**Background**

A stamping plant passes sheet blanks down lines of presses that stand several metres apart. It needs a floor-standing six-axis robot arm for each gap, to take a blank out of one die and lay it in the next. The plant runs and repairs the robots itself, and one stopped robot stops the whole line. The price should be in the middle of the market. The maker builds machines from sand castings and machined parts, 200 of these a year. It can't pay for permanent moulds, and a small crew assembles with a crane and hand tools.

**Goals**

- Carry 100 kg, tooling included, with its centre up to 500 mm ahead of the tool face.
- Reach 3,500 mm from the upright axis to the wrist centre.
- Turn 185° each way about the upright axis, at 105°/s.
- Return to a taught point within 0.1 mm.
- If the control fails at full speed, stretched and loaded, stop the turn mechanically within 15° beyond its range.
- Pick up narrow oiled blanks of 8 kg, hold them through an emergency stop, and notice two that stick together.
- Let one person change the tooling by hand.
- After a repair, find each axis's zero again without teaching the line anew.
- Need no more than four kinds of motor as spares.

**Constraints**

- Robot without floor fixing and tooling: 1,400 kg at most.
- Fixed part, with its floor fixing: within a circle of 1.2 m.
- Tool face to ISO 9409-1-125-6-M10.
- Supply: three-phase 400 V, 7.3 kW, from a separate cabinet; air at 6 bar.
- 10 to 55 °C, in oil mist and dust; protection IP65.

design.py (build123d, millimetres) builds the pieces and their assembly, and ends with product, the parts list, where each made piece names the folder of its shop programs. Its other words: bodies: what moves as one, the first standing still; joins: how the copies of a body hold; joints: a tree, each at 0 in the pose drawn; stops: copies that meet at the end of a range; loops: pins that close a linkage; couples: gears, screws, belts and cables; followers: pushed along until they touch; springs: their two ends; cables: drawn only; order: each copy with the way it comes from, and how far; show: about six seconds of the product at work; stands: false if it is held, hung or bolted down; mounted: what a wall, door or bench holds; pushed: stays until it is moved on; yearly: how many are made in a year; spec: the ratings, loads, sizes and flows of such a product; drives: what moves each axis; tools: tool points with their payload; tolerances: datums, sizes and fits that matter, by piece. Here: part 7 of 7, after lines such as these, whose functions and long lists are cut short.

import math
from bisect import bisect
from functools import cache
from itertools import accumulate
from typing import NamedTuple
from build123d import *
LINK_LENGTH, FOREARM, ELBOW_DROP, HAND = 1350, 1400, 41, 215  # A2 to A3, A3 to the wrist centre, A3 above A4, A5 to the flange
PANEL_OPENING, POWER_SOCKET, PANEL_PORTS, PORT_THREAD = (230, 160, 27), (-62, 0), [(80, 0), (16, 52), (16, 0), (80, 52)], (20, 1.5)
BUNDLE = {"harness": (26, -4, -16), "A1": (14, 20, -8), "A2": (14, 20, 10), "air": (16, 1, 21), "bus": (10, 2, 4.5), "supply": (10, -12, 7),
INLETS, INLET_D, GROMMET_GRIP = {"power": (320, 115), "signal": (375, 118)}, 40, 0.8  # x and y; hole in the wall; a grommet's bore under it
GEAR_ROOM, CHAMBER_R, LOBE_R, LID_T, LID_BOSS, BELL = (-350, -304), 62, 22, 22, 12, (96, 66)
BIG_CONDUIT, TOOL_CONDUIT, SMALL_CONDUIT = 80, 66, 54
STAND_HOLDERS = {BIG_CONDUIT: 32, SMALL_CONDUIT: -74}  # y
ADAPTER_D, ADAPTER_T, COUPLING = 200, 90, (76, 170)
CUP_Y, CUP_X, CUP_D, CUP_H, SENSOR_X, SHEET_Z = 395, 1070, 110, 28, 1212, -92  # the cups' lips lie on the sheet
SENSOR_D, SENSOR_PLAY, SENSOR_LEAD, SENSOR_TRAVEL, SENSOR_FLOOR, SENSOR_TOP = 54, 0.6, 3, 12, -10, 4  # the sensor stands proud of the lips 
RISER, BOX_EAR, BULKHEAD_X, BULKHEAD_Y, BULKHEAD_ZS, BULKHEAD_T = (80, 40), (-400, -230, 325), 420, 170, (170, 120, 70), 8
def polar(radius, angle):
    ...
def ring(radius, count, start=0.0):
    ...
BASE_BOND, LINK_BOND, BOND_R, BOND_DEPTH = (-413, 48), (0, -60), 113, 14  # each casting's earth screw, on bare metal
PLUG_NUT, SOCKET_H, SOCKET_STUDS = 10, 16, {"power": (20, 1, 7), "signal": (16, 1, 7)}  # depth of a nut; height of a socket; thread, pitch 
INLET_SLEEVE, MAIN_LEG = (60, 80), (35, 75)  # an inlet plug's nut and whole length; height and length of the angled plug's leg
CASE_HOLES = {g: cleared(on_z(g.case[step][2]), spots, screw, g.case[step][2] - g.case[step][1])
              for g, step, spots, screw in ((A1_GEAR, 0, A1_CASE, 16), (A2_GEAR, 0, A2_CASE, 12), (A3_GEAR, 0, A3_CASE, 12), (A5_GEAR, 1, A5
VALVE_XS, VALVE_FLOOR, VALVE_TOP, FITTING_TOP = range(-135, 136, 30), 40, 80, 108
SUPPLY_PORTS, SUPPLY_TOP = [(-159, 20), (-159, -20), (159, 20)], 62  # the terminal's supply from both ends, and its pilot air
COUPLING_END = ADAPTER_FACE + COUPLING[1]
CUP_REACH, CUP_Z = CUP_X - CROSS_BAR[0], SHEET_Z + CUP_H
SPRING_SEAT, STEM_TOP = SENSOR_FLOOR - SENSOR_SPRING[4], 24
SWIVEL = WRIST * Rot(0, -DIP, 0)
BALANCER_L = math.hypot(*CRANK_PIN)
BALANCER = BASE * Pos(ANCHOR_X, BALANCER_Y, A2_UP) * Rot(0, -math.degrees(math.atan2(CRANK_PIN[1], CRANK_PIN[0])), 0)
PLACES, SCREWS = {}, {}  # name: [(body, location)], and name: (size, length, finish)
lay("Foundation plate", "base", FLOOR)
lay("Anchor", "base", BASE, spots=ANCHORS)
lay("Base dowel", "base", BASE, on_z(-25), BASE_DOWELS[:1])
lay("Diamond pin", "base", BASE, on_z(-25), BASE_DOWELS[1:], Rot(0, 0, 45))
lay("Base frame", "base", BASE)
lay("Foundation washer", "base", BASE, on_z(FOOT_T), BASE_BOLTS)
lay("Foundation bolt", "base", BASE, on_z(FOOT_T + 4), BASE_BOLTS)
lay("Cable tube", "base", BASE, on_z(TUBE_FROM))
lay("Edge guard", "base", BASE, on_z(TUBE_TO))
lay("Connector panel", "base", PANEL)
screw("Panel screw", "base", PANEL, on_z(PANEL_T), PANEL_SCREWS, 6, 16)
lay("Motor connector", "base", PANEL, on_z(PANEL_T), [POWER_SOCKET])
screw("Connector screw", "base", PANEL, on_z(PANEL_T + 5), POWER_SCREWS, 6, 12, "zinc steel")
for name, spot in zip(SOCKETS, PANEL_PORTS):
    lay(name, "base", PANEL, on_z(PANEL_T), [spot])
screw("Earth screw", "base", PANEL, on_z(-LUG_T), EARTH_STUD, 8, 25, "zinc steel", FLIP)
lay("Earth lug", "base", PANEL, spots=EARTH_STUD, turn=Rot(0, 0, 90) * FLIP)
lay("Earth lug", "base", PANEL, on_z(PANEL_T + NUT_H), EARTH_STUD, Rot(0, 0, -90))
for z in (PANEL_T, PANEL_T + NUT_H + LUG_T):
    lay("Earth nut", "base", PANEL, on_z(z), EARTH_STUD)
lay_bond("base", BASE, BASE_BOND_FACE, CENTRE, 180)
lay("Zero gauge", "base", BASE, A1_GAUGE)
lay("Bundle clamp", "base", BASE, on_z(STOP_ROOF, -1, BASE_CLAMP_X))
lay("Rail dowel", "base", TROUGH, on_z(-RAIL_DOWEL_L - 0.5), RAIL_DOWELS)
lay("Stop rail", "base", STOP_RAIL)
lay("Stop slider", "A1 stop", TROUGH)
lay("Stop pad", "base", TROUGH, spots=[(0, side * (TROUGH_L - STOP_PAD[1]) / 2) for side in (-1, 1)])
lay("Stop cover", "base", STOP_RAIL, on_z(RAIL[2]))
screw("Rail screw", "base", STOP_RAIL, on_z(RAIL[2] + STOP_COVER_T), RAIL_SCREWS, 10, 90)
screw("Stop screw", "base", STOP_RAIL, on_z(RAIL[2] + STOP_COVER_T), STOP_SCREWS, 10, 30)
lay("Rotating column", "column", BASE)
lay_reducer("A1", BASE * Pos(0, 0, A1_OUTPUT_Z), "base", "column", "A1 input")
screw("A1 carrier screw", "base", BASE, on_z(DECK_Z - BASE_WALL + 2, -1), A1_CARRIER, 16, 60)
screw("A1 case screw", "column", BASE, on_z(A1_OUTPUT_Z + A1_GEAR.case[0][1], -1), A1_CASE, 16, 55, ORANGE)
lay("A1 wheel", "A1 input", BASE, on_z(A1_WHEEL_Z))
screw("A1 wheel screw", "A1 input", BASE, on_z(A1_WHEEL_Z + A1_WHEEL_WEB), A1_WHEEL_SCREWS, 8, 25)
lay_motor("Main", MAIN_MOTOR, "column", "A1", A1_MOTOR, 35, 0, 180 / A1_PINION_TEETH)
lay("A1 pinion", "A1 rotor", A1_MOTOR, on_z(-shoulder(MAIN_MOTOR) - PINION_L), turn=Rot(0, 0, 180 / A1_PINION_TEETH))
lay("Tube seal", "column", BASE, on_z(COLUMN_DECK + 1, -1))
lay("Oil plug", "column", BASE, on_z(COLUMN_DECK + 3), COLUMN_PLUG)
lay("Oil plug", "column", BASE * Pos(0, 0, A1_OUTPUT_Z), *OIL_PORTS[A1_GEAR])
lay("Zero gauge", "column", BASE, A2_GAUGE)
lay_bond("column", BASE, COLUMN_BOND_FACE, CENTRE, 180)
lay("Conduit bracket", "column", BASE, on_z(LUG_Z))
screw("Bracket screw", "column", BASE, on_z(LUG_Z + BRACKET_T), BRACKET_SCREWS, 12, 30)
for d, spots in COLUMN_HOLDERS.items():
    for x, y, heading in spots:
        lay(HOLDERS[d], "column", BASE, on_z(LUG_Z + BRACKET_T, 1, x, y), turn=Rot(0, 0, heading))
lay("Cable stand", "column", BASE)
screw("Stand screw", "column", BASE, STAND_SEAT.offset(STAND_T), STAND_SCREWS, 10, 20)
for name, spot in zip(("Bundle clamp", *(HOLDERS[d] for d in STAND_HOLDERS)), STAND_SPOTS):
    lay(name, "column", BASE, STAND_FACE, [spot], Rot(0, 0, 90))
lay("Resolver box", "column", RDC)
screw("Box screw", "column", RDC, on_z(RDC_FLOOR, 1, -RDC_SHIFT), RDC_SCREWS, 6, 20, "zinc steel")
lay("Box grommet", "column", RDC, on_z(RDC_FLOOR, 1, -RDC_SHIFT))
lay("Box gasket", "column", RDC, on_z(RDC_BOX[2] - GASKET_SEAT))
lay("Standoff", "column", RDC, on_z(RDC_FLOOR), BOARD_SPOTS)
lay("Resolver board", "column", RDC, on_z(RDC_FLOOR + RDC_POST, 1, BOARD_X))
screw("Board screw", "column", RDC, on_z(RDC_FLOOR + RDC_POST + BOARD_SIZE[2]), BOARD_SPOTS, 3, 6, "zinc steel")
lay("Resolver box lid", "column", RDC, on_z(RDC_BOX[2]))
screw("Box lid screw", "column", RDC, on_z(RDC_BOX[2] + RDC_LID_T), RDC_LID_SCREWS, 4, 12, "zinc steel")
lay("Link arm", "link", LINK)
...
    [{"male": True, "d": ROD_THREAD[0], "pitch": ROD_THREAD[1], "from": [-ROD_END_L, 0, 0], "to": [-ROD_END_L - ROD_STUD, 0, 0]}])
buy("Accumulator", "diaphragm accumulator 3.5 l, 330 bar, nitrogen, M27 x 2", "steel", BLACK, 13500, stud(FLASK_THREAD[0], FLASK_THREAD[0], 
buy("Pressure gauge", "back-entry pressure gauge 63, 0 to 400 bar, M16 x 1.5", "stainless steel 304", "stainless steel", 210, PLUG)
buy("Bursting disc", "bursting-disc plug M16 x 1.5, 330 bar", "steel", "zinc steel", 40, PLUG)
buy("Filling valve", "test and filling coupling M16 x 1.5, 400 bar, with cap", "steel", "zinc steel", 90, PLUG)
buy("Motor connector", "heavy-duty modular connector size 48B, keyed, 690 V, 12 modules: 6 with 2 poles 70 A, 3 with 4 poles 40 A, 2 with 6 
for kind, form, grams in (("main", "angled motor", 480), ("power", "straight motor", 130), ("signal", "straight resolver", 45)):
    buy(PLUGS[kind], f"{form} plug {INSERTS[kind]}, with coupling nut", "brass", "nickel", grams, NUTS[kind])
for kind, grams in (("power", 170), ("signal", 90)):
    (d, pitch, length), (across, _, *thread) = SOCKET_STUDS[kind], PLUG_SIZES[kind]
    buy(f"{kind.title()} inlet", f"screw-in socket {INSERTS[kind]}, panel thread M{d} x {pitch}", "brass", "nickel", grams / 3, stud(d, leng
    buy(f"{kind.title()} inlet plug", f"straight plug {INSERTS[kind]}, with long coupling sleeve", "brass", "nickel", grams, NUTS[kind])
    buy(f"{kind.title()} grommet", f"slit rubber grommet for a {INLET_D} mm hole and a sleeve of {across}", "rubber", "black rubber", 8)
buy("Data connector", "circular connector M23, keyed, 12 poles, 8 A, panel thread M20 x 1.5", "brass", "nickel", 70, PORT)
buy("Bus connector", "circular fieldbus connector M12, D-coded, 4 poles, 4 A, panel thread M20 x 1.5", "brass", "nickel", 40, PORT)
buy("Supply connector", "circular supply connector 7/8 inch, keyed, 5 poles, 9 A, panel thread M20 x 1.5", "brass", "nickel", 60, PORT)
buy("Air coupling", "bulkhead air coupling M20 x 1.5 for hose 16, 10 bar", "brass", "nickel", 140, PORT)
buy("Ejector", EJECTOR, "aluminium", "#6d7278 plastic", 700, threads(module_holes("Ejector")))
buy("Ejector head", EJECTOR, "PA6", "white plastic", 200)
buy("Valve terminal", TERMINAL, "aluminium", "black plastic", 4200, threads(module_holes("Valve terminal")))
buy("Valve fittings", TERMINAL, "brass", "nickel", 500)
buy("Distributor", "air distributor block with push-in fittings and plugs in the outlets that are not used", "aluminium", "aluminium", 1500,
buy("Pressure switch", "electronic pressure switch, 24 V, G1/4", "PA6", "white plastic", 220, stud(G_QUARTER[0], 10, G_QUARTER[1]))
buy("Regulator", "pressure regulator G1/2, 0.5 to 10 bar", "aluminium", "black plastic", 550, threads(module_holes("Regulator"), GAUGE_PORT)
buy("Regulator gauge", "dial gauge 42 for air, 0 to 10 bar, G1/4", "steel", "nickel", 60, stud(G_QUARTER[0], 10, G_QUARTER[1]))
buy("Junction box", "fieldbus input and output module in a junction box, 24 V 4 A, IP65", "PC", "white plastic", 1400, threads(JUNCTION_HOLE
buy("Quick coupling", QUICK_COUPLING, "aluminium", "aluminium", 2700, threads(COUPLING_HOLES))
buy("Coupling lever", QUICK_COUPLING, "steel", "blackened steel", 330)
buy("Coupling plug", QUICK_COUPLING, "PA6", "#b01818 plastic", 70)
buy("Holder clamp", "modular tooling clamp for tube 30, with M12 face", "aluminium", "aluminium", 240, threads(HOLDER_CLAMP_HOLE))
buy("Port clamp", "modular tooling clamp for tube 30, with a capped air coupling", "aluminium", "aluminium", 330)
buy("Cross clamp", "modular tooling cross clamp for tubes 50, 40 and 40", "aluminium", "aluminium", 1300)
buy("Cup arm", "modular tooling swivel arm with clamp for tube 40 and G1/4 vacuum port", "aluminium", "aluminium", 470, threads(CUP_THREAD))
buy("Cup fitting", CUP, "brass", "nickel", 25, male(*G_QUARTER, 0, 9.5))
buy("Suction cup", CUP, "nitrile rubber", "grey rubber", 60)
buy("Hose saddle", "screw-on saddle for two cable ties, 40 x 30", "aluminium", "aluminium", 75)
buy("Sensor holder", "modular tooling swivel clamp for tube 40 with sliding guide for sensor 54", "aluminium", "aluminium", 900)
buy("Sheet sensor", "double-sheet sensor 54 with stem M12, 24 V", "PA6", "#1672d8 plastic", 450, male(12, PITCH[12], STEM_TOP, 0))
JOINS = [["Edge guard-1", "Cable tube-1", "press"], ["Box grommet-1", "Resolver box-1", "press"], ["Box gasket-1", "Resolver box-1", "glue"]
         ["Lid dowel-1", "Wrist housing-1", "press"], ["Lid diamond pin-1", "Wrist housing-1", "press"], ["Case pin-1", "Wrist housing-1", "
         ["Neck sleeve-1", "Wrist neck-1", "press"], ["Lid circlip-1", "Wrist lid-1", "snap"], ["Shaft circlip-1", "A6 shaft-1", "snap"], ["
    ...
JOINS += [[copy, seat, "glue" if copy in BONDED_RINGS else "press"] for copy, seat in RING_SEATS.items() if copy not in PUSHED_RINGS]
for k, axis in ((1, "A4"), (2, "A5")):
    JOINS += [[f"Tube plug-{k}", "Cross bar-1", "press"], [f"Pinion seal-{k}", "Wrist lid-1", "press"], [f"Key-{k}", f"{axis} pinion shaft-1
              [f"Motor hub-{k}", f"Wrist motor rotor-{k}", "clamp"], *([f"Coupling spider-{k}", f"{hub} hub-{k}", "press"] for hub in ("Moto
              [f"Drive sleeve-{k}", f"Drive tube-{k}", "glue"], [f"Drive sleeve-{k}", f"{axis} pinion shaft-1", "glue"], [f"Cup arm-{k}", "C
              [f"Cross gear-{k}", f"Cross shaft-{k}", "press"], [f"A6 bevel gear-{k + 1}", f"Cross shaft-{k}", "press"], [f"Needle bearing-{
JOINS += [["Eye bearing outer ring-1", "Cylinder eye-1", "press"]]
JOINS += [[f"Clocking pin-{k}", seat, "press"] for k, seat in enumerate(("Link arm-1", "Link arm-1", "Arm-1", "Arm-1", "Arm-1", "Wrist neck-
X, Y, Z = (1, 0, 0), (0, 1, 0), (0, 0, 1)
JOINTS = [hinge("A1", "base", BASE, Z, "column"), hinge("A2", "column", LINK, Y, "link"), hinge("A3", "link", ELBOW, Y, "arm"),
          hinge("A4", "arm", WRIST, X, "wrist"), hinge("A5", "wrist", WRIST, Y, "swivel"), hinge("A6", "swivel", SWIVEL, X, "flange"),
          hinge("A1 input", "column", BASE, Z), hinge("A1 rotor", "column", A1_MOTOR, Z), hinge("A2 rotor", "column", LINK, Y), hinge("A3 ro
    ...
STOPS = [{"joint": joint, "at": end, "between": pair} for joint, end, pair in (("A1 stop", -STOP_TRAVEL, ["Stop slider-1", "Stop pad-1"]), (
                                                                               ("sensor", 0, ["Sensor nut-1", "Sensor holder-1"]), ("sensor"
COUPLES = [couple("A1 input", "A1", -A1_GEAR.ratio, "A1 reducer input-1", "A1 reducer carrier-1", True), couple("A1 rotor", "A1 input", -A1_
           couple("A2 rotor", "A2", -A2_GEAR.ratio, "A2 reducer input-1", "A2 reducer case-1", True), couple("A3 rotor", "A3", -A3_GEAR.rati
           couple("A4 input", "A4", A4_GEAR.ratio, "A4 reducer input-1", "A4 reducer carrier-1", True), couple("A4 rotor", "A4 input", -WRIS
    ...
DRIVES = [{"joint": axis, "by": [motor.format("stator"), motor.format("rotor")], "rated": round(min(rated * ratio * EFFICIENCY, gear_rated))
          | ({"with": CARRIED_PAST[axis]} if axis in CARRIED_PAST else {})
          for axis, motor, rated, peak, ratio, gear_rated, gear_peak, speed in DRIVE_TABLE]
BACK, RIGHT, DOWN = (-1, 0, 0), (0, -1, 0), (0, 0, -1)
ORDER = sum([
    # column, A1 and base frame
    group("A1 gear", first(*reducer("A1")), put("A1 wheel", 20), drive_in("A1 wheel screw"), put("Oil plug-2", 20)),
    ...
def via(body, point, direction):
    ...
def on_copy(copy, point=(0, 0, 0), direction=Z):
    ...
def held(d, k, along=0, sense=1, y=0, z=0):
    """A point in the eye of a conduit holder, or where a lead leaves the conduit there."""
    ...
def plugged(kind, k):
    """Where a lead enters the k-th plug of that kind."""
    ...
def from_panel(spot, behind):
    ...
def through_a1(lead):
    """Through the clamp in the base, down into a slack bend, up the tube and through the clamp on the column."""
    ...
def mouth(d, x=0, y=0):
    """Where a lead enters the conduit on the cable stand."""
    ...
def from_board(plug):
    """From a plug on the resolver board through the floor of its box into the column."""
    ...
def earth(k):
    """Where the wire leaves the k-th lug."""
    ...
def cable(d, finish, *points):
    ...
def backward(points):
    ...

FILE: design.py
def over_the_arm(k):
    """The k-th lead out of the harness conduit, across the arm under the valve plate."""
    y, z = ring(16, 8)[k]
    return [held(SMALL_CONDUIT, 4, 20, 1, y, z), via("arm", (308 + y, 0, 190 - z), (-0.1, 1, 0))]


SHEATH, POWER, SIGNAL, BUS, AIR, VACUUM = "black plastic", "black rubber", "#2e7d3a plastic", "#7a3d96 plastic", "#1c8ad6 plastic", "#b9ad72 plastic"
EARTH, CONTROL, TOOL_AIR, TOOL_LEAD = "#c9c21e plastic", "grey plastic", "#3fb5a8 plastic", "#e2711a plastic"
PLUG_X = POWER_SOCKET[0]
# Supply rails, all from the control cabinet through the base's connectors:
# - motor power, 3 x 400 V AC from six drive channels: 32 A rated and 64 A peak to A1, A2, A3 (6 mm2), 8 A and 24 A to A4, A5, A6 (1.5 mm2), by the motor connector;
#   A1 and A2 have a cable each, A3 to A6 share the harness up to the arm and leave it as one lead each.
# - brakes, 24 V DC, 1.5 A each, from the drive channels' brake outputs, on two cores of each motor's power lead.
# - resolver board, 24 V DC, 0.3 A, with its data line by the data connector. It excites the six resolvers and reads them and the windings' thermistors, one lead each.
# - valves, ejectors and sensors, 24 V DC, 4 A, with the fieldbus by the supply and the bus connector, through the large conduit to the bulkhead and the junction box.
#   The valve terminal's node switches the ejectors, and reads the pressure switch and, through the quick coupling's plug, the sheet sensor.
# - air, 6 bar, through the large conduit and the regulators to the distributor, which feeds the valve terminal's two supply ports, its pilot port, and each ejector.
#   Vacuum goes through the tool conduit and the quick coupling's outer ports to the cups. One valve feeds its middle port, for tools with a gripper; this boom's half is blind there.
#   The two cups give 1,250 N. In a brake stop from A1's full speed 3.85 m out (23.9 m/s2, friction 0.4 on oiled sheet) each kilogram asks 70 N of them, so at a factor of two
#   this boom takes narrow blanks of up to 9 kg, gripped on their centre line. Heavier and wider parts take another boom on the quick coupling.
# - protective earth, 16 mm2, from the panel's earth screw to a screw of its own in base frame, column, link arm and arm. Every rail is fused in the cabinet.
#   The cell's two-channel stop circuit takes the torque off all six channels and drops the brakes.
CABLES = [
    # corrugated conduits
    cable(BIG_CONDUIT, SHEATH, mouth(BIG_CONDUIT), held(BIG_CONDUIT, 3, 20), via("column", (-190, 36, 765), (-1, 0.05, 0)), via("column", (-470, 20, 620), (-0.7, -0.3, -0.65)),
          via("column", (-555, -160, 465), (0.1, -0.9, -0.4)), held(BIG_CONDUIT, 2), via("column", (-160, -452, 436), X), held(BIG_CONDUIT, 1),
          via("column", (520, -470, 445), (1, 0, 0.3)), held(BIG_CONDUIT, 4), via("link", (-8, -476, 640), Z), held(BIG_CONDUIT, 5),
          via("arm", (45, -515, 60), (0.35, -0.1, 0.93)), via("arm", (205, -462, 188), (0.8, 0.6, 0.05)), via("arm", (350, -268, 132), (0.6, 0.8, -0.05)), held(BIG_CONDUIT, 6, -20), held(BIG_CONDUIT, 6, 20)),
    cable(SMALL_CONDUIT, SHEATH, mouth(SMALL_CONDUIT), held(SMALL_CONDUIT, 3, 20), via("column", (-150, -88, 735), (-1, -0.1, 0)), via("column", (-350, -150, 550), (-0.3, -0.4, -1)), held(SMALL_CONDUIT, 2), held(SMALL_CONDUIT, 1),
          via("column", (620, -350, 400), (1, 0.05, 0)), via("link", (30, -318, 50), Z), via("link", (0, -312, 600), Z), via("link", (0, -318, 1190), Z), via("link", (75, -395, 1345), (0.85, -0.15, 0.5)),
          via("arm", (170, -265, 173), (0.57, 0.82, 0)), held(SMALL_CONDUIT, 4, 20)),
    cable(TOOL_CONDUIT, SHEATH, held(TOOL_CONDUIT, 1, -20), held(TOOL_CONDUIT, 1, 20), via("arm", (735, 78, 152), (0.55, 0.62, -0.55)), via("arm", (820, 166, 15), (0.5, 0.2, -0.85)), via("arm", (1007, 190, -311), (0.5, 0.1, -0.85)),
          via("flange", (-214, 235, -589), (1, 0.1, -0.2)), via("flange", (120, 300, -320), (0.45, 0.1, 0.9)), held(TOOL_CONDUIT, 2, 20)),
    # from the base's connectors
    cable(26, POWER, from_panel((PLUG_X + 16, 22), 28), *through_a1("harness"), mouth(SMALL_CONDUIT, 8)),
    cable(14, POWER, from_panel((PLUG_X - 4, 46), 28), *through_a1("A1"), via("column", (42, 50, 548), (0.4, 1, 0.1)), via("column", (140, 120, 530), (1, 0, -0.2)), via("column", (290, 112, 490), (1, -0.4, -0.1)), plugged("main", 1)),
    cable(14, POWER, from_panel((PLUG_X + 24, 46), 28), *through_a1("A2"), via("column", (40, 62, 526), (0.4, 1, 0)), via("column", (140, 124, 500), (1, 0, -0.2)), via("column", (300, 128, 476), X), via("column", (540, 84, 590), (1, 0, 0.4)), plugged("main", 2)),
    cable(9, SIGNAL, from_panel(PANEL_PORTS[0], 14), *through_a1("data"), via("column", (-80, 52, 520), BACK), *backward(from_board("X31"))),
    *(cable(BUNDLE[lead][0], finish, from_panel(port, behind), *through_a1(lead), mouth(BIG_CONDUIT, *BUNDLE[lead][1:]))
      for lead, finish, port, behind in zip(("bus", "supply", "air"), (BUS, POWER, AIR), PANEL_PORTS[1:], (14, 14, 34))),
    # earth
    cable(7, EARTH, earth(1), *through_a1("earth"), mouth(SMALL_CONDUIT, -4, 19)),
    cable(7, EARTH, earth(2), via("base", (-460, BASE_BOND[1], 270), (-0.2, 0, 1)), *backward([earth(3)])),
    cable(7, EARTH, *backward([mouth(SMALL_CONDUIT, 6, -19)]), via("column", (68, -30, 470), (0.1, 1, -0.3)), via("column", (140, 118, 452), X), via("column", (440, 90, 520), (1, -0.1, 0.3)), *backward([earth(4)])),
    cable(7, EARTH, earth(5), via("link", (58, -272, 1262), (0, -0.6, -1)), via("link", (0, -318, 1190), DOWN)),
    cable(7, EARTH, held(SMALL_CONDUIT, 4, 20), via("arm", (308, 0, 190), (-0.1, 1, 0)), via("arm", (200, 110, 160), (-1, 0, -0.2)), *backward([earth(6)])),
    # resolver leads in the column
    cable(8, SIGNAL, *from_board("A1"), via("column", (-60, 76, 560), (1, 0.3, 0.1)), via("column", (140, 112, 575), X), via("column", (320, 90, 590), (1, -0.7, 0.2)), via("column", (366, 0, 620), RIGHT), plugged("signal", 1)),
    cable(8, SIGNAL, *from_board("A2"), via("column", (-60, 92, 490), X), via("column", (140, 124, 474), X), via("column", (300, 122, 458), X), via("column", (490, 100, 525), (1, 0, 0.4)), via("column", (564, 200, 555), Y), plugged("signal", 2)),
    *(cable(8, SIGNAL, *from_board(axis), via("column", (-110, STAND_HOLDERS[SMALL_CONDUIT] + y, 505 - x), X), mouth(SMALL_CONDUIT, x, y))
      for axis, (x, y) in zip(("A3", "A4", "A5", "A6"), (polar(19, a) for a in (135, 170, 205, 240)))),
    # motor leads on the arm
    cable(14, POWER, *over_the_arm(0), via("arm", (270, 135, 130), (-0.5, 0.4, -1)), via("arm", (175, 165, 20), (-1, 0.6, -0.6)), plugged("main", 3)),
    cable(8, SIGNAL, *over_the_arm(1), via("arm", (250, 190, 160), (-0.3, 1, -0.4)), plugged("signal", 3)),
    *(cable(d, finish, *over_the_arm(k), via("arm", (130, 125 + 12 * (k - 2), 200), BACK), via("arm", (-230, 125 + 12 * (k - 2), 175), (-1, 0, -0.3)), via("arm", (-368, y, z), (-0.6, 0, -0.8)), plugged(kind, number))
      for k, d, finish, kind, number, y, z in ((2, 10, POWER, "power", 1, 172, 90), (3, 8, SIGNAL, "signal", 4, 150, 125), (4, 10, POWER, "power", 2, 186, -50), (5, 8, SIGNAL, "signal", 5, 160, -10))),
    *(cable(d, finish, *over_the_arm(k), via("arm", (x, 215, 70), DOWN), on_copy(f"{kind.title()} inlet plug-1", (0, 0, INLET_SLEEVE[1] - PLUG_NUT), DOWN))
      for k, d, finish, kind, x in ((6, 10, POWER, "power", 305), (7, 8, SIGNAL, "signal", 325))),
    # the A6 motor's leads in their duct
    *(cable(d, finish, on_copy(f"{kind.title()} inlet-1", (0, 0, -SOCKET_STUDS[kind][2] - d / 2), X), *(via("arm", (along, 58, z), X) for along in (INLETS[kind][0] + 45, x - 60)),
            via("arm", (x, BELL[0] / 2, z / 2), (1, -0.6, 0)), plugged(kind, number))
      for d, finish, kind, number, x, z in ((10, POWER, "power", 3, 622, 6), (8, SIGNAL, "signal", 6, 596, -6))),
    # media from the large conduit to the bulkhead, and on to the valve plate
    *(cable(d, finish, held(BIG_CONDUIT, 6, 20, 1, 0, -z), via("arm", (505, 0, 180 + z), Y), via("arm", (510, 140, BULKHEAD_ZS[k] + 20), (-0.4, 0.8, -0.4)), on_copy(copy, (0, 0, -behind)))
      for k, d, finish, z, copy, behind in ((0, 10, BUS, 22, "Bus connector-2", 14), (1, 10, POWER, 6, "Supply connector-2", 14), (2, 16, AIR, -14, "Air coupling-2", 34))),
    *(cable(10, finish, on_copy(f"{name} connector-2", (0, 0, 16)), via("arm", (130, 190 + z / 5, 215 + z / 4), BACK), on_copy("Junction box-1", (104, -20, z), BACK)) for name, finish, z in (("Bus", BUS, -50), ("Supply", POWER, -95))),
    cable(14, AIR, on_copy("Air coupling-2", (0, 0, 38)), via("arm", (300, 290, 190), (0, 0.2, 1)), via("arm", (190, 205, 300), (-1, -0.1, 0)), via("arm", (-100, 198, 300), BACK), on_copy("Regulator-2", (48, 0, 34), BACK)),
    cable(10, AIR, on_copy("Regulator-2", (-48, 0, 34), BACK), via("arm", (-415, 40, 290), (-0.5, -1, 0)), on_copy("Regulator-1", (-48, 0, 34), X)),
    cable(10, AIR, on_copy("Regulator-1", (48, 0, 34), X), on_copy("Distributor-1", (-180, 0, 24), X)),
    cable(8, CONTROL, on_copy("Junction box-1", (104, -20, -140), X), via("arm", (-150, 235, 200), Z), via("arm", (-205, 170, 300), (0, -1, 0)), on_copy("Valve terminal-1", (-170, 10, 24), X)),

    *(cable(8, finish, on_copy("Distributor-1", (x, 0, 70)), via("arm", over, (lean, 1, 0)), on_copy("Valve terminal-1", (*spot, SUPPLY_TOP), DOWN))
      for x, over, lean, spot, finish in zip((-150, -100, -50), ((-146, 40, 385), (-114, 16, 362), (70, 40, 400)), (0, -0.3, 1.1), SUPPLY_PORTS, ("grey plastic", "white plastic", SHEATH))),
    *(cable(8, AIR, on_copy("Distributor-1", (x, 0, 70)), via("arm", over, (1, 0.5, -0.1)), on_copy(f"Ejector-{k}", (-66, 0, 50), X)) for k, x, over in ((1, 50, (110, -28, 352)), (2, 0, (90, 4, 368)))),
    *(cable(5, CONTROL, on_copy("Valve terminal-1", (160, y, VALVE_FLOOR)), on_copy(copy, point, direction))
      for y, copy, point, direction in ((-40, "Ejector-2", (-56, 16, 80), X), (-50, "Ejector-1", (-56, 16, 80), X), (-60, "Pressure switch-1", (20, 20, 50), RIGHT))),
    *(cable(10, finish, on_copy(f"Ejector-{k}", (72, 13, 26), X), held(TOOL_CONDUIT, 1, -20, 1, y)) for k, finish, y in ((1, VACUUM, -18), (2, VACUUM, 0))),
    cable(9, TOOL_AIR, on_copy("Valve fittings-1", (VALVE_XS[-1], 30, FITTING_TOP)), via("arm", (230, 135, 400), (1, -0.1, 0)), via("arm", (400, 90, 345), (1, -0.4, -0.3)), held(TOOL_CONDUIT, 1, -20, 1, 18, 6)),
    cable(8, TOOL_LEAD, on_copy("Valve terminal-1", (170, -10, 24), X), via("arm", (380, 90, 320), (1, -0.3, 0)), held(TOOL_CONDUIT, 1, -20, 1, 18, -6)),
    # from the tool conduit through the quick coupling to the cups and the sensor
    *(cable(9, finish, held(TOOL_CONDUIT, 2, 20, 1, y), via("flange", (315 - y, 230, 62), (-0.3, -1, 0.1)), via("flange", (290 - y, 60 + y, 76), (0, -1, 0)), on_copy("Quick coupling-1", (COUPLING_END - 134, y, COUPLING[0] / 2 + 30), X))
      for finish, y in ((VACUUM, -18), (TOOL_AIR, 0), (VACUUM, 18))),
    cable(8, TOOL_LEAD, held(TOOL_CONDUIT, 2, 20, 1, 0, 20), via("flange", (335, 250, -20), (0, -0.7, -1)), via("flange", (310, 60, -120), (0, -1, 0)), on_copy("Coupling plug-1", (COUPLING_END - 104, 0, -COUPLING[0] / 2 - 20), X)),
    *(cable(12, VACUUM, on_copy("Quick coupling-1", (COUPLING_END - 6, side * 18, COUPLING[0] / 2 + 30), X), via("flange", (780, side * 22, 36), X), via("flange", (1000, side * 130, 50), (1, side, 0)),
            via("flange", (1165, side * (CUP_Y - 60), 10), (0.1, side, -0.4)), on_copy(f"Cup arm-{k}", (CUP_REACH + 44, 0, -14), BACK)) for k, side in ((1, 1), (2, -1))),
    cable(7, CONTROL, on_copy("Coupling plug-1", (COUPLING_END - 62, 0, -COUPLING[0] / 2 - 20), X), via("flange", (640, 30, -10), (1, 0, 0.3)), via("flange", (900, 32, 44), X), via("flange", (1120, 10, 58), X), on_copy("Sheet sensor-1", (0, 0, STEM_TOP), DOWN)),
]

product = {
    "name": "Six-axis press-linking robot, 100 kg, 3,500 mm",
    "yearly": 200,
    "pieces": PIECES,
    "bodies": {body: [f"{name}-{k}" for name, places in PLACES.items() for k, (owner, _) in enumerate(places, 1) if owner == body] for body in ["base", *(joint["moves"] for joint in JOINTS)]},
    "joins": JOINS,
    "joints": JOINTS,
    "loops": [{"between": ["rod", "link"], "at": at(BALANCER, BALANCER_L, 0, 0), "axis": way(BALANCER, *Y)}],
    "stops": STOPS,
    "followers": [{"joint": "A1 stop", "between": ["Stop slider-1", "Rotating column-1"], "pushed": True}],
    "springs": [{"copy": "Sensor spring-1", "from": ["flange", at(SENSOR, 0, 0, SENSOR_FLOOR)], "to": ["sensor", at(SENSOR, 0, 0, SPRING_SEAT)]}],
    "couples": COUPLES,
    "drives": DRIVES,
    "tools": [{"on": "Tool flange-1", "at": at(SWIVEL, HAND, 0, 0), "payload_kg": 100}],
    "cables": CABLES,
    "tolerances": {"together": [["Base frame", "Stop rail"]]},  # both dowels share the stop's blow, so their holes are reamed through the rail as it lies on the frame
    "order": ORDER,
    "show": [{"move": {"A1": -90, "A2": 52, "A3": -58, "A5": 6}, "seconds": 1.4}, {"move": {"A2": 55, "A3": -55, "A5": 0}, "seconds": 0.4}, {"move": {"A2": 10, "A3": -30, "A5": 20}, "seconds": 0.9},
             {"move": {"A1": 0, "A4": 40, "A6": -38}, "seconds": 1.35}, {"move": {"A1": 96, "A2": 55, "A3": -55, "A4": 0, "A5": 0, "A6": 0}, "seconds": 1.45}, {"move": {"A1": 0, "A2": 0, "A3": 0}, "seconds": 1.5}],
    "stands": False,
    "mounted": copies("Foundation plate", "Anchor"),
    "spec": {"grams": 1_240_000 + 300_000 + 40_000,
             "volts": 400, "watts": 7300, "celsius": [10, 55],
             "loads": [{"in": "Cylinder barrel-1", "bar": 330}],
             # the 0.8 bar lie below the room's pressure
             "flows": [{"of": "air", "bar": 0.8, "in": at(place_of(f"Suction cup-{k}"), 0, 0, -20), "out": at(place_of(f"Cup arm-{k}"), CUP_REACH + 42, 0, -14), "bore": 5} for k in (1, 2)]},
}
